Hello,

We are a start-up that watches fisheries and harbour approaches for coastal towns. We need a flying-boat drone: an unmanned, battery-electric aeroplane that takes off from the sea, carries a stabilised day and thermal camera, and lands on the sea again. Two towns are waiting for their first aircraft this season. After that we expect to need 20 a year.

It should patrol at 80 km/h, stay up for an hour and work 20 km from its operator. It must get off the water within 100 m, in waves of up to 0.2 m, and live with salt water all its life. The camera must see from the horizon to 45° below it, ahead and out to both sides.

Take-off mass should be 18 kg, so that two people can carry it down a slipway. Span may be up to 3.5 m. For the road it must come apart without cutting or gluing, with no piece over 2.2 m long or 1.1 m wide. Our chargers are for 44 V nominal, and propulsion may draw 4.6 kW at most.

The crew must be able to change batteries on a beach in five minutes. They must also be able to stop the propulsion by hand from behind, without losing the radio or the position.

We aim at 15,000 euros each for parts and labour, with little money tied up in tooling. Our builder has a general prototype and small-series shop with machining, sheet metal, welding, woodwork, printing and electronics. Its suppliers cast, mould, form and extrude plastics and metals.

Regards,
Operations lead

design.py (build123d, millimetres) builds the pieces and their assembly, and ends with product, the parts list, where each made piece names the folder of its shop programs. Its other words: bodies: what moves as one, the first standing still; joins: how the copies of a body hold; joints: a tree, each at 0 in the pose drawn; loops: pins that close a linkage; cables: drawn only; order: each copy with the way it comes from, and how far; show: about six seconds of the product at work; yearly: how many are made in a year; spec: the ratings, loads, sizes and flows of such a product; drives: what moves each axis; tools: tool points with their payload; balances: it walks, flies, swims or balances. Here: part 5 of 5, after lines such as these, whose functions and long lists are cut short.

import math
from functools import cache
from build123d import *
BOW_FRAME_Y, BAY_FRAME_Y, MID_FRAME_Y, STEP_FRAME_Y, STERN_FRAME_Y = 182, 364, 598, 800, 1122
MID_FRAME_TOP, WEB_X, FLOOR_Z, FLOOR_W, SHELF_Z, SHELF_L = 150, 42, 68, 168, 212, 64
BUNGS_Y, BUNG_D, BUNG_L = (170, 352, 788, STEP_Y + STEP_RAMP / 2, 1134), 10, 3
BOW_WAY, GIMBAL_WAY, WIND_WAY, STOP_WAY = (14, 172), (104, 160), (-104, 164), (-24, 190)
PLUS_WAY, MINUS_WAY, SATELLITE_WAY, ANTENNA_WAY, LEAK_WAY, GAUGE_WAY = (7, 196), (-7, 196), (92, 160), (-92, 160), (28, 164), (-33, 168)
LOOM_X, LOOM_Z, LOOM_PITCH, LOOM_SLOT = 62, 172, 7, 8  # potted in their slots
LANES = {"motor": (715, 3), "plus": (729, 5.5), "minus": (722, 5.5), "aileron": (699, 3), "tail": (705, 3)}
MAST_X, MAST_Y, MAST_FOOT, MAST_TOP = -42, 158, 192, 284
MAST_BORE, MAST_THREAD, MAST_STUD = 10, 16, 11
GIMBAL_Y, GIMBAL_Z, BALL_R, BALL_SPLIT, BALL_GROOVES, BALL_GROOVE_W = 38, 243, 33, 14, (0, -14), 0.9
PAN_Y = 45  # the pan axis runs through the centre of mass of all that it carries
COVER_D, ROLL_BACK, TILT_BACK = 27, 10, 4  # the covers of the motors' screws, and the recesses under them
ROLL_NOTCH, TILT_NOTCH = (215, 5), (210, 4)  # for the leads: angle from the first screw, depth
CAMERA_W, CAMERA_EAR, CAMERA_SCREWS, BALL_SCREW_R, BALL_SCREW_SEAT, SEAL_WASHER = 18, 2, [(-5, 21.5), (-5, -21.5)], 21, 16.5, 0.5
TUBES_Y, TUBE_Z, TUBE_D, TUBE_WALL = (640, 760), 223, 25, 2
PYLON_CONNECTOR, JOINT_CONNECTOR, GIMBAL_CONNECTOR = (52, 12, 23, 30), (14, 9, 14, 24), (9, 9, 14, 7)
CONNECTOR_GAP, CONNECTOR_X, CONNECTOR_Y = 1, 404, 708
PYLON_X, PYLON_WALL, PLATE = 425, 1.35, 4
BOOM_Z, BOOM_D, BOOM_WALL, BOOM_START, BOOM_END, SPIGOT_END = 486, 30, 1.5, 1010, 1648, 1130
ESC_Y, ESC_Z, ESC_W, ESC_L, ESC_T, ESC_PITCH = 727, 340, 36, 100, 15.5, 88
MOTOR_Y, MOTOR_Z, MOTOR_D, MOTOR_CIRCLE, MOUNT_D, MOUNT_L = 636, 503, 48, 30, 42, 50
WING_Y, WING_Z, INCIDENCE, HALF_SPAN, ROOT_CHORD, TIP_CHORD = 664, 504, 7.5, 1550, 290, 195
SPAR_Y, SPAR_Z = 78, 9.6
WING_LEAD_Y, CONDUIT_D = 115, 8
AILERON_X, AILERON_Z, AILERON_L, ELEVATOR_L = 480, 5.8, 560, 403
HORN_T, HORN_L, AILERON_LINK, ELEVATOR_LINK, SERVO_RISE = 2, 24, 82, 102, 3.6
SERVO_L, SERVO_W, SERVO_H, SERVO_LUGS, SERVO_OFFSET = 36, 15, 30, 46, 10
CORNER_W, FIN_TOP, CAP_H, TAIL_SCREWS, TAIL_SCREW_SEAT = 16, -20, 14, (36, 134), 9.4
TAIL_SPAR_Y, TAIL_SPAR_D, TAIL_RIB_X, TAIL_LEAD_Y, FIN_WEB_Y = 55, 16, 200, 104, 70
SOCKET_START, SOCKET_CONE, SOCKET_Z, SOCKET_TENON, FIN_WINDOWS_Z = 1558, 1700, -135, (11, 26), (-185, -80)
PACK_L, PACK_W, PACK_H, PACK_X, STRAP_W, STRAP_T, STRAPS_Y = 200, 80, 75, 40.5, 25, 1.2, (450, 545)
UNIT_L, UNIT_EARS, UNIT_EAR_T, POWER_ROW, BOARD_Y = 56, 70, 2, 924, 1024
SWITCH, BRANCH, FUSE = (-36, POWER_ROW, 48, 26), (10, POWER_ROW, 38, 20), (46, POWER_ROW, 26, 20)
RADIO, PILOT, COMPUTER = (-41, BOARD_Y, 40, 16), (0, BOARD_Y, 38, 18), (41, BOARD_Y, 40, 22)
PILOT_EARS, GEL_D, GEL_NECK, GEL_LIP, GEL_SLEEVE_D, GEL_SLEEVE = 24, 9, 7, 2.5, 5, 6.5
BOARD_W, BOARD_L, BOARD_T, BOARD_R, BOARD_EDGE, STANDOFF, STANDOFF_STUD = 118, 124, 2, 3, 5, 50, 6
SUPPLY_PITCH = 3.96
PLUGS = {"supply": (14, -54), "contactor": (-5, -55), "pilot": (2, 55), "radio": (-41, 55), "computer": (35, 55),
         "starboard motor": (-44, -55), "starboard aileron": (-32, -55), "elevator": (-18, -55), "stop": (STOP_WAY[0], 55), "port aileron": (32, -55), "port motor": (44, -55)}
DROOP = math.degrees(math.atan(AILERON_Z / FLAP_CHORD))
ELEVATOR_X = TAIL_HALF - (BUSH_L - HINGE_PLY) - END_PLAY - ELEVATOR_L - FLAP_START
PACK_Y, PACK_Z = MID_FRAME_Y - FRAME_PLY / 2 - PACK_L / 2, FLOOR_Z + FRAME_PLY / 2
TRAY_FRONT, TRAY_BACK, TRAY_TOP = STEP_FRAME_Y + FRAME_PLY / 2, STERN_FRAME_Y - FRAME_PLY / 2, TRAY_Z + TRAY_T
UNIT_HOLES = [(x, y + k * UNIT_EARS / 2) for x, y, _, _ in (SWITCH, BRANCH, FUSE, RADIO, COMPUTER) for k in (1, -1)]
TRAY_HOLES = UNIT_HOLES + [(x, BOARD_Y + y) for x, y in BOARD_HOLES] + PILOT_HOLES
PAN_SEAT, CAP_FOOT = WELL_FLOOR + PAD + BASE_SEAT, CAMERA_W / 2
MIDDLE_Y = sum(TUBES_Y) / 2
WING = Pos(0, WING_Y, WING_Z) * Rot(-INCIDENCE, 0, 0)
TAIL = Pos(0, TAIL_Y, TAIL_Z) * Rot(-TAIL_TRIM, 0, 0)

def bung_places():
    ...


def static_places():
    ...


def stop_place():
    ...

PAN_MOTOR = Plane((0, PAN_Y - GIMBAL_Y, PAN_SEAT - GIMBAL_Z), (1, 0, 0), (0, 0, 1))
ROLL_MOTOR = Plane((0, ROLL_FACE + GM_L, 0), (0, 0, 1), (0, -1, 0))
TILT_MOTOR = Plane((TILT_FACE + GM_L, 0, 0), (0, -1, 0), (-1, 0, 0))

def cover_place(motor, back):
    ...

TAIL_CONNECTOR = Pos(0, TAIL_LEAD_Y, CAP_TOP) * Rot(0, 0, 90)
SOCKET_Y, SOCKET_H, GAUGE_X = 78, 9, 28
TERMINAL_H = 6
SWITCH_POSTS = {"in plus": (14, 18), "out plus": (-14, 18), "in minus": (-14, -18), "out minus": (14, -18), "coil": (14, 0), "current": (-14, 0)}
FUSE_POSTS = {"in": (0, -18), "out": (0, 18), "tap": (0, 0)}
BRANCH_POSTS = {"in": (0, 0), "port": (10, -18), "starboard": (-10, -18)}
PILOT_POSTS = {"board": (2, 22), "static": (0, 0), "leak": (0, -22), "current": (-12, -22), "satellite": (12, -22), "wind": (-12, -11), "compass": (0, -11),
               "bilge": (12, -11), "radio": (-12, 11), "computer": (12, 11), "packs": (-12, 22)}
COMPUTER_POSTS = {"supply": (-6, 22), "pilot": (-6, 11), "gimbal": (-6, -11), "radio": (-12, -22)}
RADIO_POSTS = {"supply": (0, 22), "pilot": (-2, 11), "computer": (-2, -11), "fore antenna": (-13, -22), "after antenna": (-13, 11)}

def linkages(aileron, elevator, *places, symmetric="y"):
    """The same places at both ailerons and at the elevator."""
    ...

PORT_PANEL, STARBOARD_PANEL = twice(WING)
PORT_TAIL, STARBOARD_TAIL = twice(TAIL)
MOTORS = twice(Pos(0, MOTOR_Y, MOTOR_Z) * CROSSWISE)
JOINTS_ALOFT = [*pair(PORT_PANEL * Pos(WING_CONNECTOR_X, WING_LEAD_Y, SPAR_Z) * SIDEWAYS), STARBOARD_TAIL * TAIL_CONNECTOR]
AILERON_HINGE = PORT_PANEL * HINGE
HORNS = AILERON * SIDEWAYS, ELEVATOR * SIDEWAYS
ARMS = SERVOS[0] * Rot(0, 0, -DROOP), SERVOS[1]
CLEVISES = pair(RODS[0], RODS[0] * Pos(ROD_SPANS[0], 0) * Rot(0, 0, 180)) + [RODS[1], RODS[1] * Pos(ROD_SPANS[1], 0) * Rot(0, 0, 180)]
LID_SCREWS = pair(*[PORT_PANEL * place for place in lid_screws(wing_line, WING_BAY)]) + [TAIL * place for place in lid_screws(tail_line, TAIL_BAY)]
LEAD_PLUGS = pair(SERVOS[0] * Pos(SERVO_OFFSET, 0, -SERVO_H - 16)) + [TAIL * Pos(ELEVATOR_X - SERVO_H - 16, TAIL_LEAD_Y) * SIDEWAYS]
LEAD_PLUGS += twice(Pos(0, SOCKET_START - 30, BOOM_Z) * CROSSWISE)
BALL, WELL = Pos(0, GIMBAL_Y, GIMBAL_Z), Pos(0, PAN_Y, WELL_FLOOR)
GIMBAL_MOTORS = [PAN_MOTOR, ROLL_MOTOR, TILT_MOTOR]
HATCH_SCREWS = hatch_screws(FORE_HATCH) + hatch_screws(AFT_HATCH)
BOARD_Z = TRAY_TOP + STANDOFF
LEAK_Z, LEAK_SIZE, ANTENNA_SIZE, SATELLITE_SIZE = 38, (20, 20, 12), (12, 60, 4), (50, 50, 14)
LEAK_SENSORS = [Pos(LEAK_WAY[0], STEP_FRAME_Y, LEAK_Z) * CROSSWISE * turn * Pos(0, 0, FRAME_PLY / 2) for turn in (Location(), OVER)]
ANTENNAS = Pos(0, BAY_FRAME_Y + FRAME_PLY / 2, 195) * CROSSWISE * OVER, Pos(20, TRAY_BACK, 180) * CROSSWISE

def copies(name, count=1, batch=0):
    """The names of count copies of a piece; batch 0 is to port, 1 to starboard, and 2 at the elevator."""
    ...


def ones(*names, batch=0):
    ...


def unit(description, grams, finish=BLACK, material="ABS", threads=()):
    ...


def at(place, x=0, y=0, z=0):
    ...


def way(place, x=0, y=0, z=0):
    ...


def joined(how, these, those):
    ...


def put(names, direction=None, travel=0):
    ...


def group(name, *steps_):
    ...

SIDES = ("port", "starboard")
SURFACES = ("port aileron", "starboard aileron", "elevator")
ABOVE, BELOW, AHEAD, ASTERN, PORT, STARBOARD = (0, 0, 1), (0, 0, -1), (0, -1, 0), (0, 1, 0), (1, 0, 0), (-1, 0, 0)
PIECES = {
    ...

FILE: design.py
    "Vent membrane": unit("self-adhesive vent 13 with an acrylic copolymer membrane", 0.06, "white plastic", "acrylic"),
}

BULKHEADS = ones("Bow bulkhead", "Bay bulkhead", "Step bulkhead", "Stern bulkhead")
WEBS, TUBES, PACKS = copies("Tube web", 2), copies("Cross tube", 2), copies("Battery pack", 2)
CENTRE_SKINS, TAIL_SKINS = ones("Centre upper skin", "Centre lower skin"), ones("Tail upper skin", "Tail lower skin")
SHELLS = ones("Port outer shell", "Port inner shell"), ones("Starboard inner shell", "Starboard outer shell")
STRINGERS, AFTER_STRINGERS = ["Keelson-1", *copies("Inner stringer", 2), *copies("Outer stringer", 2)], copies("After stringer", 2)
PYLON_RIBS = "Low pylon rib", "High pylon rib", "Head pylon rib"
STRAPS, LOW_FRAMES = copies("Lap strap", 2), ones("Stem frame", "Mid frame", "Tray bearer")
WALL_GROMMETS = {"Bow bulkhead-1": copies("Grommet", 2), "Bay bulkhead-1": copies("Grommet", 2, 1), "Stern bulkhead-1": ["Grommet-7"],
                 "Step bulkhead-1": copies("Grommet", 2, 2) + copies("Thin grommet", 4) + copies("Main grommet", 2)}

JOINS = [
    *joined("glue", ["Hull bottom-1"], ones("Deck", "Bow well") + LOW_FRAMES + STRINGERS + AFTER_STRINGERS + copies("Drain plug", len(BUNGS_Y))),
    *joined("glue", ones("Hull bottom", "Deck"), BULKHEADS + WEBS + STRAPS + ["Stern lap-1"]), *joined("glue", ["Bay bulkhead-1"], STRAPS),
    *joined("glue", ["Stem frame-1"], STRINGERS[:3]), *joined("glue", ["Tray bearer-1"], AFTER_STRINGERS + ["Avionics tray-1"]),
    *joined("glue", STRINGERS, ones("Bow bulkhead", "Bay bulkhead", "Mid frame")), *joined("glue", copies("Outer stringer", 2), ["Battery floor-1"]),
    *joined("glue", ["Step bulkhead-1"], ["Keelson-1", *copies("Outer stringer", 2)]), *joined("glue", AFTER_STRINGERS, ones("Step bulkhead", "Stern bulkhead")),
    *joined("glue", WEBS, ones("Mid frame", "Step bulkhead", "Antenna shelf") + TUBES),
    *joined("glue", ["Battery floor-1"], ones("Bay bulkhead", "Mid frame")), *joined("glue", ones("Battery floor", "Bay bulkhead"), copies("Pack chock", 2)),
    *[[wall, name, "snap"] for wall, names in WALL_GROMMETS.items() for name in names], *joined("snap", ["Gimbal base-1"], copies("Gimbal damper", 4)),
    *joined("glue", ["Step bulkhead-1"], copies("Loom potting", 2) + copies("Leak sensor", 2)),
    *joined("glue", ["Deck-1"], ones("Fore rim", "After rim", "Bow well", "Mast", "Stop button", "Port stub root", "Starboard stub root") + copies("Static port", 2)),
    *joined("glue", ["Fore rim-1"], ["Fore gasket-1", *copies("Hatch nut", 4)]),
    *joined("glue", ["After rim-1"], ["After gasket-1", *copies("Hatch nut", 4, 1)]),
    *joined("glue", ["Fore hatch-1"], ones("Vent hood", "Vent membrane")),
    *joined("glue", ["Mast step-1"], ones("Bow bulkhead", "Mast")),
    ["Bay bulkhead-1", "Radio antenna-1", "glue"], ["Stern bulkhead-1", "Radio antenna-2", "glue"], ["Antenna shelf-1", "Satellite receiver-1", "glue"],
    *joined("tie", copies("Battery strap", 2), PACKS + ["Battery floor-1"]),
    *joined("press", ["Avionics tray-1"], copies("Clinch nut", len(TRAY_HOLES))), *joined("snap", ["Autopilot-1"], copies("Gel grommet", 4)),
    *joined("press", ["Bow well-1"], copies("Well insert", 4)), ["Bow well-1", "Gimbal socket-1", "glue"],
    *joined("glue", ["Ball shell-1"], ones("Window", "Bezel", "Thermal window", "Balance weight")), ["Ball cap-1", "Ball potting-1", "glue"],
    ["Pan arm-1", "Motor cover-1", "press"], ["Roll arm-1", "Motor cover-2", "press"],
    *[[TUBES[k % 2], plug, "glue"] for k, plug in enumerate(copies("Tube plug", 4))],
    [*CENTRE_SKINS, "glue"], *joined("glue", CENTRE_SKINS + ones("Centre spar", "Front tube"), copies("Centre rib", 4) + copies("Nose rib", 2) + ["Centre foam-1"]),
    [*TAIL_SKINS, "glue"], *joined("glue", TAIL_SKINS + ["Tail spar-1"], copies("Tail rib", 2) + ones("Tail servo rib", "Port tail corner", "Starboard tail corner", "Tail foam")),
    ["Fin cap-1", "Compass-1", "glue"], ["Fin cap-2", "Joint socket frame-3", "glue"], ["Starboard tail corner-1", "Joint plug-3", "glue"],
    *[[f"Stub skin-{k + 1}", screw, "glue"] for k in range(4) for screw in copies("Stub screw", 2, k)],  # their heads are bedded in sealant
    *joined("glue", ["Elevator dowel-1"], ["Horn-3", "Flap rib-9", "Flap rib-13"]),
    *joined("glue", TAIL_SKINS + ["Tail servo rib-1"], copies("Tail web", 2)), *joined("glue", ["Tail lower skin-1"], copies("Lid nut", 4, 2)),
    ["Hinge bush-5", "Port tail corner-1", "press"], ["Hinge bush-6", "Starboard tail corner-1", "press"], ["Hinge bush-7", "Tail servo rib-1", "press"],
]
for k, side in enumerate(SIDES):
    n, skins = k + 1, ones(f"{side.title()} upper skin", f"{side.title()} lower skin")
    pylon_ribs = [rib for name in PYLON_RIBS for rib in copies(name, 2, k)]
    fins, root, end = ones("Port fin shell", "Starboard fin shell", batch=k), f"{side.title()} stub root-1", f"{side.title()} stub end-1"
    JOINS += [
        [*copies("Stub skin", 2, k), "glue"], *joined("glue", copies("Stub skin", 2, k), [root, end, f"Stub foam-{n}"]), *joined("glue", TUBES, [root]),
        *joined("glue", [end], [*copies("Tube seal", 2, k), f"Pylon socket frame-{n}"]),
        *joined("glue", [f"Pylon frame-{n}"], copies("Pylon sleeve", 2, k) + pylon_ribs
                + ones("Drag pin", "Collar dowel", "Screw cheek", "Nut cheek", "Pylon plug", "Joint socket frame", batch=k)),
        *joined("glue", [f"{side.title()} root fillet-1"], ["Deck-1", root]), *joined("glue", skins[1:], copies("Lid nut", 4, k)),
        *joined("press", [f"Nut cheek-{n}"], copies("Cheek insert", 2, k)), [f"Nose rib-{n}", f"Centre rib-{2 * k + 1}", "glue"],
        *joined("glue", [f"Boom-{n}"], ones("Screw cheek", "Nut cheek", "Boom collar", "Fin socket", batch=k) + fins),
        [*SHELLS[k], "glue"], [f"{side.title()} inner shell-1", f"Pour plug-{n}", "glue"],
        *joined("glue", SHELLS[k], copies("Pylon sleeve", 2, k) + ones("Float deck", "Float foam", "Boom collar", "Leading tape", "Trailing tape", batch=k)),
        *[[SHELLS[k][i % 2], rib, "glue"] for i, rib in enumerate(pylon_ribs)],
        [*fins, "glue"], *joined("glue", fins, ones("Fin web", "Fin cap", "Fin socket", "Fin foam", batch=k)), *joined("glue", [f"Fin web-{n}"], ones("Fin socket", "Fin foam", batch=k)),
        *joined("press", [f"Fin cap-{n}"], copies("Fin insert", 2, k)),
        [*skins, "glue"], [f"Root rib-{n}", f"Joint plug-{n}", "glue"],
        *joined("glue", skins, ones("Root rib", "Inner rib", "Servo rib", "Outer rib", "Hinge rib", "Aileron web", batch=k) + [f"{side.title()} wing tip-1"]),
        *joined("glue", [f"{side.title()} wing foam-1"], skins + ones("Main spar", "Mid spar", "Tip spar", "Servo rib", batch=k)),
        *joined("glue", [f"Main spar-{n}"], ones("Root rib", "Inner rib", "Servo rib", "Mid spar", batch=k)),
        *joined("glue", [f"Mid spar-{n}"], ones("Outer rib", "Tip spar", batch=k)), [f"Tip spar-{n}", f"Hinge rib-{n}", "glue"],
        [f"Lock block-{2 * k + 1}", f"Root rib-{n}", "glue"], [f"Lock block-{2 * k + 2}", f"Centre rib-{2 * k + 1}", "glue"],
        [f"Hinge bush-{2 * k + 1}", f"Servo rib-{n}", "press"], [f"Hinge bush-{2 * k + 2}", f"Hinge rib-{n}", "press"],
    ]
FLAP_SKINS = [copies(name, 2, k) for name in ("Aileron skin", "Elevator skin") for k in (0, 1)]
FLAP_RODS = ["Aileron rod-1", "Aileron rod-2", "Elevator rod-1", "Elevator rod-1"]
PUSHRODS = ["Aileron pushrod-1", "Aileron pushrod-2", "Elevator pushrod-1"]
DOWELS = ["Horn dowel-1", "Horn dowel-2", "Elevator dowel-1"]
for k in range(4):
    JOINS += [[*FLAP_SKINS[k], "glue"], *joined("glue", FLAP_SKINS[k] + [FLAP_RODS[k]], copies("Flap rib", 4, k))]
for k in range(3):
    JOINS += [[f"Horn-{k + 1}", FLAP_RODS[k], "glue"], *[[a, b, "snap"] for a, b in zip(copies("Clevis pin", 2, k), copies("Pin clip", 2, k))]]
for k in range(2):
    JOINS += joined("glue", [DOWELS[k]], [f"Horn-{k + 1}", f"Flap rib-{4 * k + 1}"])

BODIES, JOINTS, LOOPS, DRIVES = {"frame": ["Hull bottom-1"]}, [], [], []


def hinge(name, on, place, parts, limits=None, axis=None):
    BODIES[name] = parts
    JOINTS.append({"name": name, "type": "hinge", "on": on, "moves": name, "at": at(place), "axis": axis or way(place, z=1), **({"range": list(limits)} if limits else {})})


for k, side in enumerate(SIDES):
    hinge(f"{side} propeller", "frame", MOTORS[k], ones("Motor rotor", "Propeller washer", "Propeller nut", batch=k) + [f"{side.title()} propeller-1"], axis=[0, 1 - 2 * k, 0])
    DRIVES.append({"joint": f"{side} propeller", "by": ones("Motor stator", "Motor rotor", batch=k), "rated": 1.6, "peak": 2.5, "speed": 44400})

SERVO_PLACES, HORN_PLACES = linkages(*ARMS, Location()), linkages(*HORNS, Location())
for k, (name, throw) in enumerate(zip(SURFACES, (20, 20, 25))):
    flap = FLAP_SKINS[k] + copies("Flap rib", 4, k) + (FLAP_SKINS[3] + copies("Flap rib", 4, 3) if k == 2 else [])
    hinge(f"{name} servo", "frame", SERVO_PLACES[k], ones("Servo output", "Servo arm", "Arm screw", batch=k), (-throw, throw))
    hinge(f"{name} pushrod", f"{name} servo", CLEVISES[2 * k], [PUSHRODS[k], *copies("Clevis", 2, k), *copies("Clevis pin", 2, k), *copies("Pin clip", 2, k), *copies("Jam nut", 2, k)])
    hinge(name, "frame", HORN_PLACES[k], [*flap, FLAP_RODS[k], f"Horn-{k + 1}", DOWELS[k]])
    LOOPS.append({"between": [f"{name} pushrod", name], "at": at(CLEVISES[2 * k + 1]), "axis": way(HORN_PLACES[k], z=1)})
    DRIVES.append({"joint": f"{name} servo", "by": ones("Servo case", "Servo output", batch=k), "rated": 0.5, "peak": 1.0, "speed": 460})

CARRIED = (["Pan arm-1", "Gimbal stator-2", "Motor cover-1", *copies("Stator screw", 3, 1)], ["Roll arm-1", "Gimbal stator-3", "Motor cover-2", *copies("Stator screw", 3, 2)],
           [*ones("Ball cap", "Ball shell", "Camera", "Window", "Bezel", "Thermal window", "Balance weight", "Ball seal", "Hub seal", "Ball potting"),
            *copies("Camera screw", 2), *copies("Seal washer", 2), *copies("Ball screw", 2)])
for k, (name, on, limits, axis) in enumerate((("pan", "frame", (-170, 170), ABOVE), ("roll", "pan", (-40, 40), ASTERN), ("tilt", "roll", (-90, 30), STARBOARD))):
    hinge(name, on, BALL * GIMBAL_MOTORS[k].location, [f"Gimbal rotor-{k + 1}", *copies("Rotor screw", 3, k), *CARRIED[k]], limits, list(axis))
    DRIVES.append({"joint": name, "by": ones("Gimbal stator", "Gimbal rotor", batch=k), "rated": 0.035, "peak": 0.06, "speed": 100})

# ---------------------------------------------------------------- cables

def lead(d, colour, *corners, on=None):
    """A cable in straight runs, bent round each corner at a little over three diameters."""
    points, on = [Vector(corner) for corner in corners], on or ["frame"] * len(corners)
    runs = [(b - a).normalized() for a, b in zip(points, points[1:])]
    through = [(on[0], points[0], runs[0])]
    for body, point, before, after in zip(on[1:], points[1:], runs, runs[1:]):
        back = 3.2 * d * math.tan(math.radians(before.get_angle(after)) / 2)
        through += [(body, point - before * back, before), (body, point + after * back, after)] if back > 0.1 else [(body, point, after)]
    through.append((on[-1], points[-1], runs[-1]))
    return {"d": d, "finish": f"{colour} rubber", "through": [[body, list(point), list(run)] for body, point, run in through]}


def post(box, posts, name, aside=0):
    return box[0] + posts[name][0] + aside, box[1] + posts[name][1], TRAY_TOP + GEL_LIP * (box is PILOT) + box[3] + TERMINAL_H


def plug(name, aside=0):
    return PLUGS[name][0] + aside, BOARD_Y + PLUGS[name][1], BOARD_Z + BOARD_T + 5


def socket(x, y, aside=0):
    return x * PACK_X + aside, PACK_Y + y * SOCKET_Y, PACK_Z + PACK_H + SOCKET_H


def rise(point, z):
    return point, (point[0], point[1], z)


def fall(point, z):
    return rise(point, z)[::-1]


def jumper(d, colour, start, end, z):
    return lead(d, colour, *rise(start, z), *fall(end, z))


def along(place, *ys):
    return [(place[0], y, place[1]) for y in ys]


def lane_z(lane):
    return LOOM_Z + LOOM_PITCH * list(LANES).index(lane)


def loom(side, lane):
    """Forward through the step bulkhead, and out through the stub wing to the pylon's socket."""
    y, z = LANES[lane][0], lane_z(lane)
    return [(side * LOOM_X, STEP_FRAME_Y + 14, z), (side * LOOM_X, y + 26, z), (side * 92, y, TUBE_Z), (side * (CONNECTOR_X - PYLON_CONNECTOR[2]), y, TUBE_Z)]


def riser(side, lane, x, z):
    """From the pylon's plug up to z, x outboard of its frame."""
    return rise((side * (PYLON_X + x), LANES[lane][0], TUBE_Z + PYLON_CONNECTOR[1] / 2), z)


def from_board(name, side, lane):
    z = max(lane_z(lane), OVER_BOARD)
    return [*rise(plug(name), z), (side * 76, POWER_ROW, z), (side * 76, STEP_FRAME_Y + 36, lane_z(lane))]


def round_board(d, colour, name, end):
    """From a plug at the power board's after edge to a unit under it."""
    x, y, over, under = plug(name)[0], BOARD_Y + BOARD_L / 2 + 20, OVER_BOARD + 3, UNDER_BOARD + 2
    return lead(d, colour, *rise(plug(name), over), (x, y, over), (x, y, under), *fall(end, under))


def to_unit(way_, end):
    """Aft beside the tray, and in under the power board."""
    return [*along(way_, end[1] - 20), *fall(end, way_[1])]


def mirrored(side, point):
    return side * point[0], point[1], point[2]


def on_ball(*points):
    return [at(BALL, *point) for point in points]


def notch(motor, back, turn, depth):
    """In through the notch of a motor's cup, to its axis."""
    return [at(cover_place(motor, back) * Rot(0, 0, turn), r, 0, 1 - depth) for r in (23, 0)]


OVER_BOARD, UNDER_BOARD, BILGE_WAY, COMPASS_WAY = 189, 160, (80, 164), (84, 168)
CABLES = [
    jumper(6, "red", socket(1, -1), socket(-1, -1), 188),
    lead(6, "red", *rise(socket(1, 1), PLUS_WAY[1]), *along(PLUS_WAY, 610, 850), *fall(post(FUSE, FUSE_POSTS, "in"), PLUS_WAY[1])),
    lead(6, "black", *rise(socket(-1, 1), MINUS_WAY[1]), *along(MINUS_WAY, 610, 850), *fall(post(SWITCH, SWITCH_POSTS, "in minus", 1.6), MINUS_WAY[1])),
    jumper(6, "red", post(FUSE, FUSE_POSTS, "out"), post(SWITCH, SWITCH_POSTS, "in plus"), 174),
    jumper(6, "red", post(SWITCH, SWITCH_POSTS, "out plus"), post(BRANCH, BRANCH_POSTS, "in"), 182),
    # The avionics' supply: plus from the fused tap, and minus from the contactor's battery side, so that neither waits for the contactor
    jumper(3, "red", post(FUSE, FUSE_POSTS, "tap"), plug("supply", SUPPLY_PITCH / 2), 206),
    jumper(3, "black", post(SWITCH, SWITCH_POSTS, "in minus", -3.4), plug("supply", -SUPPLY_PITCH / 2), 206),
    # The packs' gauges report charge, cell voltages and temperature to the autopilot
    jumper(2, "green", socket(1, 1, -GAUGE_X), socket(-1, 1, GAUGE_X), 164),
    lead(2, "green", *rise(socket(-1, 1, -GAUGE_X), GAUGE_WAY[1]), *along(GAUGE_WAY, 596), *to_unit(GAUGE_WAY, post(PILOT, PILOT_POSTS, "packs"))),
    jumper(3, "yellow", plug("contactor"), post(SWITCH, SWITCH_POSTS, "coil"), OVER_BOARD),
    jumper(2, "white", post(SWITCH, SWITCH_POSTS, "current"), post(PILOT, PILOT_POSTS, "current"), UNDER_BOARD + 1),
    round_board(4, "grey", "pilot", post(PILOT, PILOT_POSTS, "board")),
    round_board(3, "red", "radio", post(RADIO, RADIO_POSTS, "supply")),
    round_board(3, "red", "computer", post(COMPUTER, COMPUTER_POSTS, "supply")),
    jumper(3, "grey", post(PILOT, PILOT_POSTS, "computer"), post(COMPUTER, COMPUTER_POSTS, "pilot"), UNDER_BOARD),
    jumper(3, "grey", post(PILOT, PILOT_POSTS, "radio"), post(RADIO, RADIO_POSTS, "pilot"), UNDER_BOARD),
    jumper(3, "grey", post(COMPUTER, COMPUTER_POSTS, "radio"), post(RADIO, RADIO_POSTS, "computer"), UNDER_BOARD),
    lead(2, "black", at(ANTENNAS[0], -ANTENNA_SIZE[0] / 2, 25, 2), *along(ANTENNA_WAY, BAY_FRAME_Y + 4), *to_unit(ANTENNA_WAY, post(RADIO, RADIO_POSTS, "fore antenna"))),
    lead(2, "black", *rise(post(RADIO, RADIO_POSTS, "after antenna"), 154), (-54, 1064, 154), at(ANTENNAS[1], 0, -26, 24), at(ANTENNAS[1], 0, -26, ANTENNA_SIZE[2])),
    lead(2, "black", *along((0, SHELF_Z + 8), MIDDLE_Y + SATELLITE_SIZE[1] / 2, MIDDLE_Y + 40), (0, MIDDLE_Y + 40, SATELLITE_WAY[1]), *along(SATELLITE_WAY, MIDDLE_Y + 40),
         *to_unit(SATELLITE_WAY, post(PILOT, PILOT_POSTS, "satellite"))),
    lead(2, "blue", *rise(at(LEAK_SENSORS[0], 0, LEAK_SIZE[1] / 2, 8), LEAK_WAY[1]), *to_unit(LEAK_WAY, post(PILOT, PILOT_POSTS, "leak"))),
    lead(2, "blue", *rise(at(LEAK_SENSORS[1], 0, -LEAK_SIZE[1] / 2, 8), 90), *rise((BILGE_WAY[0], STEP_FRAME_Y + 10, 90), BILGE_WAY[1]),
         *to_unit(BILGE_WAY, post(PILOT, PILOT_POSTS, "bilge"))),
    *[lead(3, "white", at(port, z=-14), at(port, z=-24), (side * 70, BOARD_Y, UNDER_BOARD + 4), *fall((side * 2, *post(PILOT, PILOT_POSTS, "static")[1:]), UNDER_BOARD + 4))
      for side, port in zip((1, -1), static_places())],
    lead(3, "yellow", at(stop_place(), z=-22), at(stop_place(), z=-36), *along(STOP_WAY, 1180), *fall(plug("stop"), STOP_WAY[1])),
    lead(3, "black", *rise((MAST_X, MAST_Y, MAST_TOP + MAST_STUD + 2), BOW_WAY[1]), *along((-BOW_WAY[0], BOW_WAY[1]), MAST_Y + 10, 200), *along(WIND_WAY, 346),
         *to_unit(WIND_WAY, post(PILOT, PILOT_POSTS, "wind"))),
    lead(3, "black", *rise(at(WELL, z=-GIMBAL_CONNECTOR[2]), 138), (0, 100, 138), *along(BOW_WAY, 165, 200), *along(GIMBAL_WAY, 346),
         *to_unit(GIMBAL_WAY, post(COMPUTER, COMPUTER_POSTS, "gimbal"))),
    lead(3, "black", *rise(at(WELL, z=CONNECTOR_GAP + GIMBAL_CONNECTOR[3]), PAN_SEAT)),
    lead(1.2, "black", *on_ball(PAN_MOTOR.origin, (0, PAN_Y - GIMBAL_Y, -37), (-11, 19, -37), (-11, 32, -37), *notch(ROLL_MOTOR, ROLL_BACK, *ROLL_NOTCH), ROLL_MOTOR.origin), on=["frame"] + ["pan"] * 6),
    lead(1.2, "black", *on_ball(ROLL_MOTOR.origin, (0, 34.6, 0), (16, 34.6, 0), (30, 28, 11), *notch(TILT_MOTOR, TILT_BACK, *TILT_NOTCH), TILT_MOTOR.origin), on=["pan"] + ["roll"] * 6),
    lead(1.2, "black", *on_ball(TILT_MOTOR.origin, (CAMERA_W / 2, 0, 0)), on=["roll", "tilt"]),
]
for side, name in zip((1, -1), SIDES):
    foot, head, servo = ESC_Z - ESC_L / 2, ESC_Z + ESC_L / 2, AILERON_HINGE * Pos(-4 - SERVO_H, SERVO_OFFSET - AILERON_LINK, SERVO_RISE)
    minus, fin = post(SWITCH, SWITCH_POSTS, "out minus"), (PORT_TAIL, STARBOARD_TAIL)[side < 0]
    for lane, colour, start in (("plus", "red", post(BRANCH, BRANCH_POSTS, name)), ("minus", "black", (minus[0] + side * 2.8, *minus[1:]))):
        CABLES += [lead(LANES[lane][1], colour, *rise(start, lane_z(lane)), *loom(side, lane)), lead(LANES[lane][1], colour, *riser(side, lane, -8, foot))]
    # The tail's lead serves the compass to port and the elevator to starboard
    tail_start = from_board("elevator", side, "tail") if side < 0 else [*to_unit(COMPASS_WAY, post(PILOT, PILOT_POSTS, "compass"))[::-1], (84, STEP_FRAME_Y + 36, lane_z("tail"))]
    CABLES += [
        lead(3, "white", *from_board(f"{name} motor", side, "motor"), *loom(side, "motor")), lead(3, "white", *riser(side, "motor", -8, foot)),
        lead(7, "black", *[(side * (PYLON_X - 6), y, z) for y, z in ((ESC_Y - 7, head), (ESC_Y - 7, 440), (MOTOR_Y - 3.4, 440), (MOTOR_Y - 3.4, MOTOR_Z - MOTOR_D / 2 + 1))]),
        lead(3, "grey", *from_board(f"{name} aileron", side, "aileron"), *loom(side, "aileron")),
        lead(3, "grey", *riser(side, "aileron", 6.5, 450), *[mirrored(side, at(PORT_PANEL, 6.5, WING_LEAD_Y, z)) for z in (-36, SPAR_Z - JOINT_CONNECTOR[1] / 2)]),
        lead(3, "grey", *[mirrored(side, point) for point in (at(JOINTS_ALOFT[0], z=CONNECTOR_GAP + JOINT_CONNECTOR[3]), at(PORT_PANEL, 404, WING_LEAD_Y, SPAR_Z),
                                                              at(servo, -30), at(servo))]),
        lead(3, "grey", *tail_start, *loom(side, "tail")),
        lead(3, "grey", *riser(side, "tail", 6.5, 436),
             *[(side * (PYLON_X + x), y, z) for x, y, z in ((6.5, 960, 456), (10, 984, BOOM_Z), (10, SPIGOT_END + 20, BOOM_Z), (0, SPIGOT_END + 90, BOOM_Z), (0, BOOM_END, BOOM_Z))],
             at(fin, 0, TAIL_LEAD_Y, SOCKET_Z + 3.5), at(fin * TAIL_CONNECTOR, z=-CAP_H)),
    ]
CABLES.append(lead(3, "grey", at(STARBOARD_TAIL, JOINT_CONNECTOR[1] / 2, TAIL_LEAD_Y), at(LEAD_PLUGS[2]), at(TAIL, ELEVATOR_X - 4 - SERVO_H, TAIL_LEAD_Y, 0)))


# ---------------------------------------------------------------- order of assembly

def each(names, directions, travel):
    return [put(name, direction, travel) for name, direction in zip(names, directions)]


def servo_steps(k):
    out, back = way(SERVO_PLACES[k], z=1), way(SERVO_PLACES[k], z=-1)
    return [put(ones("Servo case", "Servo output", batch=k), back, 40), put(copies("Servo screw", 2, k), back, 14), put(copies("Servo washer", 2, k), out, 8),
            put(copies("Servo nut", 2, k), out, 8), put(f"Servo arm-{k + 1}", out, 8), put(f"Arm screw-{k + 1}", out, 8)]


def lower_skin_group(name, k):
    return group(name, put(f"{name.capitalize()}-1"), *each(copies("Lid nut", 4, k), [way(p, z=1) for p in LID_SCREWS[4 * k:]], 8))


def lid_steps(name, k):
    return [put(f"{name} servo lid-1", way(LID_SCREWS[4 * k], z=1), 25), *each(copies("Lid screw", 4, k), [way(p, z=1) for p in LID_SCREWS[4 * k:]], 8)]


def flap_steps(k, out, length):
    """Ribs, horn and dowel are bonded on the rod in the open, and the skins close over them."""
    place = HORN_PLACES[min(k, 2)]
    up, down = (way(place, y=-sense if k == 1 else sense) for sense in (1, -1))
    return put(copies("Flap rib", 4, k), out, length + 15), [put(FLAP_SKINS[k][1], down, 20), put(FLAP_SKINS[k][0], up, 20)]


def poured(*names):
    return {"put": list(names), "in_place": "poured"}


def pushrod_steps(k):
    rod, pin = way(CLEVISES[2 * k], x=1), way(CLEVISES[2 * k], z=1)
    ends = [-v for v in rod], rod
    return [group(f"pushrod {k + 1}", put(PUSHRODS[k]), *each(copies("Jam nut", 2, k), ends, 14), *each(copies("Clevis", 2, k), ends, 14)),
            put(f"@pushrod {k + 1}", BELOW, 20), put(copies("Clevis pin", 2, k), pin, 9),
            *each(copies("Pin clip", 2, k), [way(place, x=-1) for place in CLEVISES[2 * k:]], 5)]


WING_UP, WING_DOWN, TAIL_UP, TAIL_DOWN = way(WING, z=1), way(WING, z=-1), way(TAIL, z=1), way(TAIL, z=-1)
ORDER = [
    group("saddle", put("Antenna shelf-1"), *each(WEBS, (PORT, STARBOARD), 10), put("Mid frame-1", AHEAD, 10), put("Step bulkhead-1", ASTERN, 10),
          put("Battery floor-1", AHEAD, 10), put("Bay bulkhead-1", AHEAD, 10), put(copies("Pack chock", 2), ABOVE, 10), put(AFTER_STRINGERS, ASTERN, 10),
          put(WALL_GROMMETS["Bay bulkhead-1"], AHEAD, 8), put(WALL_GROMMETS["Step bulkhead-1"], ASTERN, 8), put("Satellite receiver-1", ABOVE, 40),
          *each(copies("Leak sensor", 2), (AHEAD, ASTERN), 20), put("Radio antenna-1", ASTERN, 10)),
    group("stern frame", put("Stern bulkhead-1"), put("Grommet-7", ASTERN, 8)),
    group("tray", put("Avionics tray-1"), put(copies("Clinch nut", len(TRAY_HOLES)), BELOW, 5)),
    group("autopilot", put("Autopilot-1"), put(copies("Gel grommet", 4), BELOW, 8), put(copies("Gel sleeve", 4), BELOW, 8)),
    group("bow frame", put("Bow bulkhead-1"), put("Mast step-1", AHEAD, 10), put(WALL_GROMMETS["Bow bulkhead-1"], ASTERN, 8)),
    group("deck", put("Deck-1"), put(ones("Fore rim", "After rim"), BELOW, 120), *each(copies("Hatch nut", 8), [way(p, z=-1) for p in HATCH_SCREWS], 8),
          put(ones("Fore gasket", "After gasket"), ABOVE, 50), put("Stop button-1", way(stop_place(), z=1), 25), put("Stop nut-1", way(stop_place(), z=-1), 22),
          *each(copies("Static port", 2), [way(p, z=1) for p in static_places()], 16)),
    group("well", put("Bow well-1"), put(copies("Well insert", 4), ABOVE, 8), put("Gimbal socket-1", ABOVE, 16)),
    # The skeleton is bonded up in the open, with the straps tacked to the bay bulkhead. In the hull they are clamped all along the rim until they have cured,
    # and the bead of adhesive round each bulkhead shuts the notches that they run through
    group("skeleton", put("@saddle"), put(STRINGERS, BELOW, 40), put(ones("Stem frame", "Tray bearer"), ABOVE, 40), put("@bow frame", ABOVE, 40), put("@stern frame", ABOVE, 40),
          *each(STRAPS, (PORT, STARBOARD), 10)),
    put("Hull bottom-1"), put("@skeleton", ABOVE, 170), put("Stern lap-1", ABOVE, 30), put("@tray", ABOVE, 120),
    *[step for k, (inside, outside) in enumerate(((ASTERN, AHEAD), (AHEAD, ASTERN))) for step in
      (put(copies("Tray bolt", 2, k), inside, 14), put(copies("Tray washer", 2, k), outside, 9), put(copies("Tray nut", 2, k), outside, 9))],
    put("Radio antenna-2", AHEAD, 10), *each(copies("Drain plug", len(BUNGS_Y)), [way(p, z=1) for p in bung_places()], 12),
    put("@deck", ABOVE, 110), put("@well", ABOVE, 80), put("Mast-1", ABOVE, 50), put("Wind sensor-1", ABOVE, 15),
    put(ones("Contactor", "Motor fuses", "Main fuse", "Radio", "Tracking computer"), ABOVE, 130), put(copies("Unit screw", len(UNIT_HOLES)), ABOVE, 130),
    put("@autopilot", ABOVE, 130), put(copies("Pilot washer", 4), ABOVE, 130), put(copies("Pilot screw", 4), ABOVE, 130),
    put(copies("Standoff", 4), ABOVE, 130), put("Power board-1", ABOVE, 80), put(copies("Board screw", 4), ABOVE, 80),
    put(TUBES, PORT, 600), put(copies("Tube plug", 2), PORT, 25), put(copies("Tube plug", 2, 1), STARBOARD, 25),
]
for k, (arm, seat) in enumerate((("Gimbal base-1", ABOVE), ("Pan arm-1", AHEAD), ("Roll arm-1", STARBOARD))):
    ORDER.append(group(f"gimbal joint {k + 1}", put(arm), put(ones("Gimbal stator", "Gimbal rotor", batch=k), seat, 20), put(copies("Stator screw", 3, k), [-v for v in seat], 20)))
ORDER += [
    group("ball", put("Ball shell-1"), put("Balance weight-1", PORT, 42), put(ones("Window", "Thermal window"), AHEAD, 10), put("Bezel-1", AHEAD, 10)),
    group("cap", put("Ball cap-1"), put("Hub seal-1", PORT, 4), put("Ball seal-1", STARBOARD, 6)),
    group("gimbal foot", put("@gimbal joint 1"), put(copies("Gimbal damper", 4), BELOW, 8), put(copies("Damper sleeve", 4), BELOW, 8)),
    put("Gimbal plug-1", ABOVE, 10), put("@gimbal foot", ABOVE, 50), put(copies("Base washer", 4), ABOVE, 40), put(copies("Base screw", 4), ABOVE, 40),
    put("@gimbal joint 2", ABOVE, 40), put(copies("Rotor screw", 3), ABOVE, 10), put("@gimbal joint 3", AHEAD, 30), put(copies("Rotor screw", 3, 1), AHEAD, 10),
    put("@cap", STARBOARD, 30), put(copies("Rotor screw", 3, 2), STARBOARD, 16), poured("Ball potting-1"), put("Camera-1", STARBOARD, 20), put(copies("Camera screw", 2), STARBOARD, 20),
    put("@ball", STARBOARD, 40), put(copies("Seal washer", 2), PORT, 20), put(copies("Ball screw", 2), PORT, 20), *each(copies("Motor cover", 2), (ASTERN, PORT), 5),
    group("centre panel", put("Centre spar-1"), *each(["Centre rib-2", "Centre rib-4"], (PORT, STARBOARD), 290), *each(["Centre rib-1", "Centre rib-3"], (PORT, STARBOARD), 25),
          put("Front tube-1", PORT, 840), *each(copies("Nose rib", 2), (PORT, STARBOARD), 20),
          *each(["Lock block-2", "Lock block-4"], (STARBOARD, PORT), 10), put("Centre lower skin-1", WING_DOWN, 30), put("Centre upper skin-1", WING_UP, 30), poured("Centre foam-1")),
]
for k, side in enumerate(SIDES):
    n, outboard, inboard = k + 1, (PORT, STARBOARD)[k], (STARBOARD, PORT)[k]
    hinge_out, hinge_in = way(HORN_PLACES[k], z=1), way(HORN_PLACES[k], z=-1)
    ribs, skins = flap_steps(k, hinge_out, AILERON_L)
    ORDER += [
        group(f"{side} stub end", put(f"{side.title()} stub end-1"), put(copies("Tube seal", 2, k), outboard, 30)),
        group(f"{side} stub wing", put(f"Stub skin-{2 * k + 2}"), put(f"{side.title()} stub root-1", ABOVE, 25), put(f"@{side} stub end", ABOVE, 25),
              put(f"Stub skin-{2 * k + 1}", ABOVE, 25), put(copies("Stub screw", 2, 2 * k), ABOVE, 12), put(copies("Stub screw", 2, 2 * k + 1), BELOW, 12), poured(f"Stub foam-{n}")),
        put(f"@{side} stub wing", outboard, 380), poured(f"{side.title()} root fillet-1"),
        put(ones("Pylon socket", "Pylon socket frame", batch=k), outboard, 40), poured(f"Loom potting-{n}"),
        group(f"{side} nut cheek", put(f"Nut cheek-{n}"), put(copies("Cheek insert", 2, k), STARBOARD, 10)),
        group(f"{side} motor", put(f"Firewall-{n}"), put(ones("Outer mount cheek", "Inner mount cheek", batch=k), ASTERN, 10), put(copies("Firewall screw", 4, k), AHEAD, 18),
              put(ones("Motor stator", "Motor rotor", batch=k) + copies("Motor bearing", 2, k), AHEAD, 10), put(copies("Motor screw", 4, k), ASTERN, 14),
              put(f"Motor mount-{n}", ASTERN, 92), put(copies("Fairing screw", 2, k), BELOW, 18)),
        group(f"{side} pylon", put(f"Pylon frame-{n}"), put(copies("Pylon sleeve", 2, k), outboard, 25), put(f"Drag pin-{n}", PORT, 46), put(f"Collar dowel-{n}", PORT, 8),
              put(f"Pylon plug-{n}", outboard, 32), put(ones("Joint socket", "Joint socket frame", batch=k), outboard, 10),
              put(f"@{side} nut cheek", STARBOARD, 10), put(f"Screw cheek-{n}", PORT, 10), put(copies("Cheek screw", 2, k), PORT, 27), put(f"Boom-{n}", ASTERN, 125),
              put(f"Boom collar-{n}", ASTERN, 640),
              put(f"Motor controller-{n}", inboard, 20), put(f"Cooling plate-{n}", inboard, 10), put(copies("Cooling screw", 2, k), inboard, 22),
              *[put(ones(*PYLON_RIBS, batch=2 * k + i), direction, 20) for i, direction in enumerate((PORT, STARBOARD))],
              put(SHELLS[k][0], PORT, 50), put(ones("Float deck", "Leading tape", "Trailing tape", batch=k), STARBOARD, 50), put(SHELLS[k][1], STARBOARD, 50),
              poured(f"Float foam-{n}"), poured(f"Pour plug-{n}"), put(f"@{side} motor", AHEAD, 90), put(f"Mount screw-{n}", outboard, 32)),
        put(f"@{side} pylon", outboard, 50), put(copies("Tube bolt", 2, k), outboard, 30),
        *([] if k else [put("@centre panel", STARBOARD, 50)]), put(copies("Tie bolt", 2, k), outboard, 32),
        group(f"{side} aileron", put(FLAP_RODS[k]), ribs, put(f"Horn-{n}", hinge_in, 12), put(DOWELS[k], hinge_in, 8), *skins),
        group(f"{side} servo rib", put(f"Servo rib-{n}"), put(f"Hinge bush-{2 * k + 1}", hinge_out, 10), *servo_steps(k)),
        group(f"{side} hinge rib", put(f"Hinge rib-{n}"), put(f"Hinge bush-{2 * k + 2}", hinge_in, 10)),
        lower_skin_group(f"{side} lower skin", k),
        group(f"{side} panel", put(f"Main spar-{n}"), put(f"Root rib-{n}", inboard, 225), put(f"Inner rib-{n}", outboard, 265), put(f"@{side} servo rib", outboard, 70),
              put([f"Lock block-{2 * k + 1}", f"Joint plug-{n}"], outboard, 16), put(f"Mid spar-{n}", outboard, 105), put(f"Outer rib-{n}", outboard, 25),
              put(f"@{side} aileron", hinge_out, 10), put(f"@{side} hinge rib", hinge_out, 10), put(f"Tip spar-{n}", outboard, 355), put(f"Aileron web-{n}", WING_UP, 25),
              put(f"Lead plug-{n}", WING_UP, 30), put(f"@{side} lower skin", way(WING * Rot(-DROOP, 0, 0), z=-1), 40),
              put(f"{side.title()} upper skin-1", WING_UP, 30), poured(f"{side.title()} wing foam-1"), put(f"{side.title()} wing tip-1", outboard, 15), *lid_steps(side.title(), k)),
        group(f"{side} fin cap", put(f"Fin cap-{n}"), put(copies("Fin insert", 2, k), outboard, 10), put(["Joint socket-3", "Joint socket frame-3"] if k else "Compass-1", TAIL_UP, 45)),
        group(f"{side} fin frame", put(f"Fin socket-{n}"), put(f"Fin web-{n}", way(TAIL, y=1), 8)),
        group(f"{side} fin", put(f"Port fin shell-{n}"), put(f"@{side} fin frame", STARBOARD, 30), put(f"@{side} fin cap", STARBOARD, 30),
              put(f"Starboard fin shell-{n}", STARBOARD, 30), poured(f"Fin foam-{n}")),
    ]
for k, side in enumerate(SIDES):
    ORDER += [put(f"@{side} panel", (PORT, STARBOARD)[k], 210), put(copies("Lock screw", 2, k), WING_UP, 20), *pushrod_steps(k)]
(port_ribs, port_skins), (starboard_ribs, starboard_skins) = flap_steps(2, PORT, ELEVATOR_L), flap_steps(3, STARBOARD, ELEVATOR_L)
ORDER += [
    lower_skin_group("tail lower skin", 2),
    group("tail servo rib", put("Tail servo rib-1"), put("Hinge bush-7", PORT, 10), *servo_steps(2)),
    group("port corner", put("Port tail corner-1"), put("Hinge bush-5", STARBOARD, 10)),
    group("starboard corner", put("Starboard tail corner-1"), put("Hinge bush-6", PORT, 10), put("Joint plug-3", TAIL_DOWN, 28)),
    group("tailplane", put("Tail spar-1"), put("@tail servo rib", PORT, 470), *each(copies("Tail rib", 2), (PORT, STARBOARD), 230), put(copies("Tail web", 2), TAIL_UP, 20),
          put("Elevator rod-1", PORT, 425), put("Horn-3", PORT, 420), port_ribs, starboard_ribs, put("Elevator dowel-1", PORT, 18), *port_skins, *starboard_skins,
          put("@port corner", PORT, 30), put("@starboard corner", STARBOARD, 30),
          put("Lead plug-3", TAIL_UP, 20), put("@tail lower skin", TAIL_DOWN, 35), put("Tail upper skin-1", TAIL_UP, 30), poured("Tail foam-1"), *lid_steps("Tail", 2)),
    # The tailplane holds both fins square while they are bonded into the booms and drilled for their screws
    group("tail", put("@tailplane"), put("@port fin", TAIL_DOWN, 30), put("@starboard fin", TAIL_DOWN, 30),
          put(copies("Tail screw", 2), PORT, 16), put(copies("Tail screw", 2, 1), STARBOARD, 16), *pushrod_steps(2)),
    put(["Lead plug-4", "Lead plug-5"], ASTERN, 135), put("@tail", ASTERN, 95), put(copies("Boom screw", 2), ABOVE, 12),
    put(PACKS, ABOVE, 190), {"put": copies("Battery strap", 2), "in_place": "threaded"},
    group("fore hatch", put("Fore hatch-1"), put("Vent membrane-1", ABOVE, 5), put("Vent hood-1", ABOVE, 5)),
    put("@fore hatch", ABOVE, 50), put("After hatch-1", ABOVE, 50), *each(copies("Hatch screw", 8), [way(p, z=1) for p in HATCH_SCREWS], 10),
    put(ones("Port propeller", "Starboard propeller"), AHEAD, 35), put(copies("Propeller washer", 2), AHEAD, 20), put(copies("Propeller nut", 2), AHEAD, 20),
]


def spin(turns):
    return {f"{side} propeller": 360 * turns for side in SIDES}


def steer(roll, pitch):
    return {"port aileron servo": roll, "starboard aileron servo": roll, "elevator servo": pitch}


product = {
    "name": "HAMADORI 3000 flying-boat drone",
    "yearly": 20,
    "balances": True,  # it flies and floats, and has no undercarriage
    "pieces": PIECES,
    "bodies": BODIES,
    "joins": JOINS,
    "joints": JOINTS,
    "loops": LOOPS,
    "drives": DRIVES,
    # The camera is the whole payload, and is drawn with its mass
    "tools": [{"on": "Camera-1", "at": at(BALL), "payload_kg": 0}],
    # 44 V, 104 A peak: two packs in series, 125 A fuse, contactor, then to each motor controller a 60 A fuse and a pair of 6 mm2, and a 7 mm phase lead to its motor.
    # 44 V, 3 A: from a fused tap ahead of the main fuse to the power board, and back to the contactor's "in minus". The board has a soft start (1.2 A of inrush),
    #   a shunt, one fuse for the flight rails and one for the payload. It gives the autopilot the packs' voltage and its own current; the contactor's sensor gives
    #   the motors' current, and the packs' gauges their charge and temperature, on a 2 mm lead. The autopilot warns and turns home on these.
    # 12 V, 0.8 A: a flight converter for radio and contactor coil. The radio has a lead of its own to the autopilot.
    # 12 V, 0.8 A and 1 A: a payload converter for the tracking computer, and one for the three gimbal motors, each with its encoder and driver,
    #   and the camera, by way of the computer's lead, the plug in the bow well and the hollow shafts.
    # 7.4 V, 3 x 2 A: a converter of its own for each servo, on a 3 mm lead with its signal.
    # 5 V, 0.9 A: power board to the autopilot, which feeds satellite receiver, compass, wind, leak and current sensors, and signals both controllers' isolated inputs through the board.
    # The stop button lies in the contactor's coil circuit: it cuts both propellers and leaves the avionics on. The coil holds in for 4 s while the autopilot restarts.
    # The two 3 mm white cables at the autopilot are the barometer's hoses from the static ports.
    "cables": CABLES,
    "order": ORDER,
    "show": [
        {"move": {**spin(2), **steer(20, 25), "pan": 50, "tilt": -20}, "seconds": 1.5, "steady": True},
        {"move": {**spin(5), **steer(-20, -25), "pan": -50, "roll": 25, "tilt": 25}, "seconds": 1.5, "steady": True},
        {"move": {**spin(8), **steer(10, 12), "pan": -100, "roll": -25, "tilt": -60}, "seconds": 1.5, "steady": True},
        {"move": {**spin(11), **steer(0, 0), "pan": 0, "roll": 0, "tilt": 0}, "seconds": 1.5, "steady": True},
    ],
    "spec": {"size": [2 * HALF_SPAN, 1960, None], "grams": 18000, "volts": 44, "watts": 4600},
}
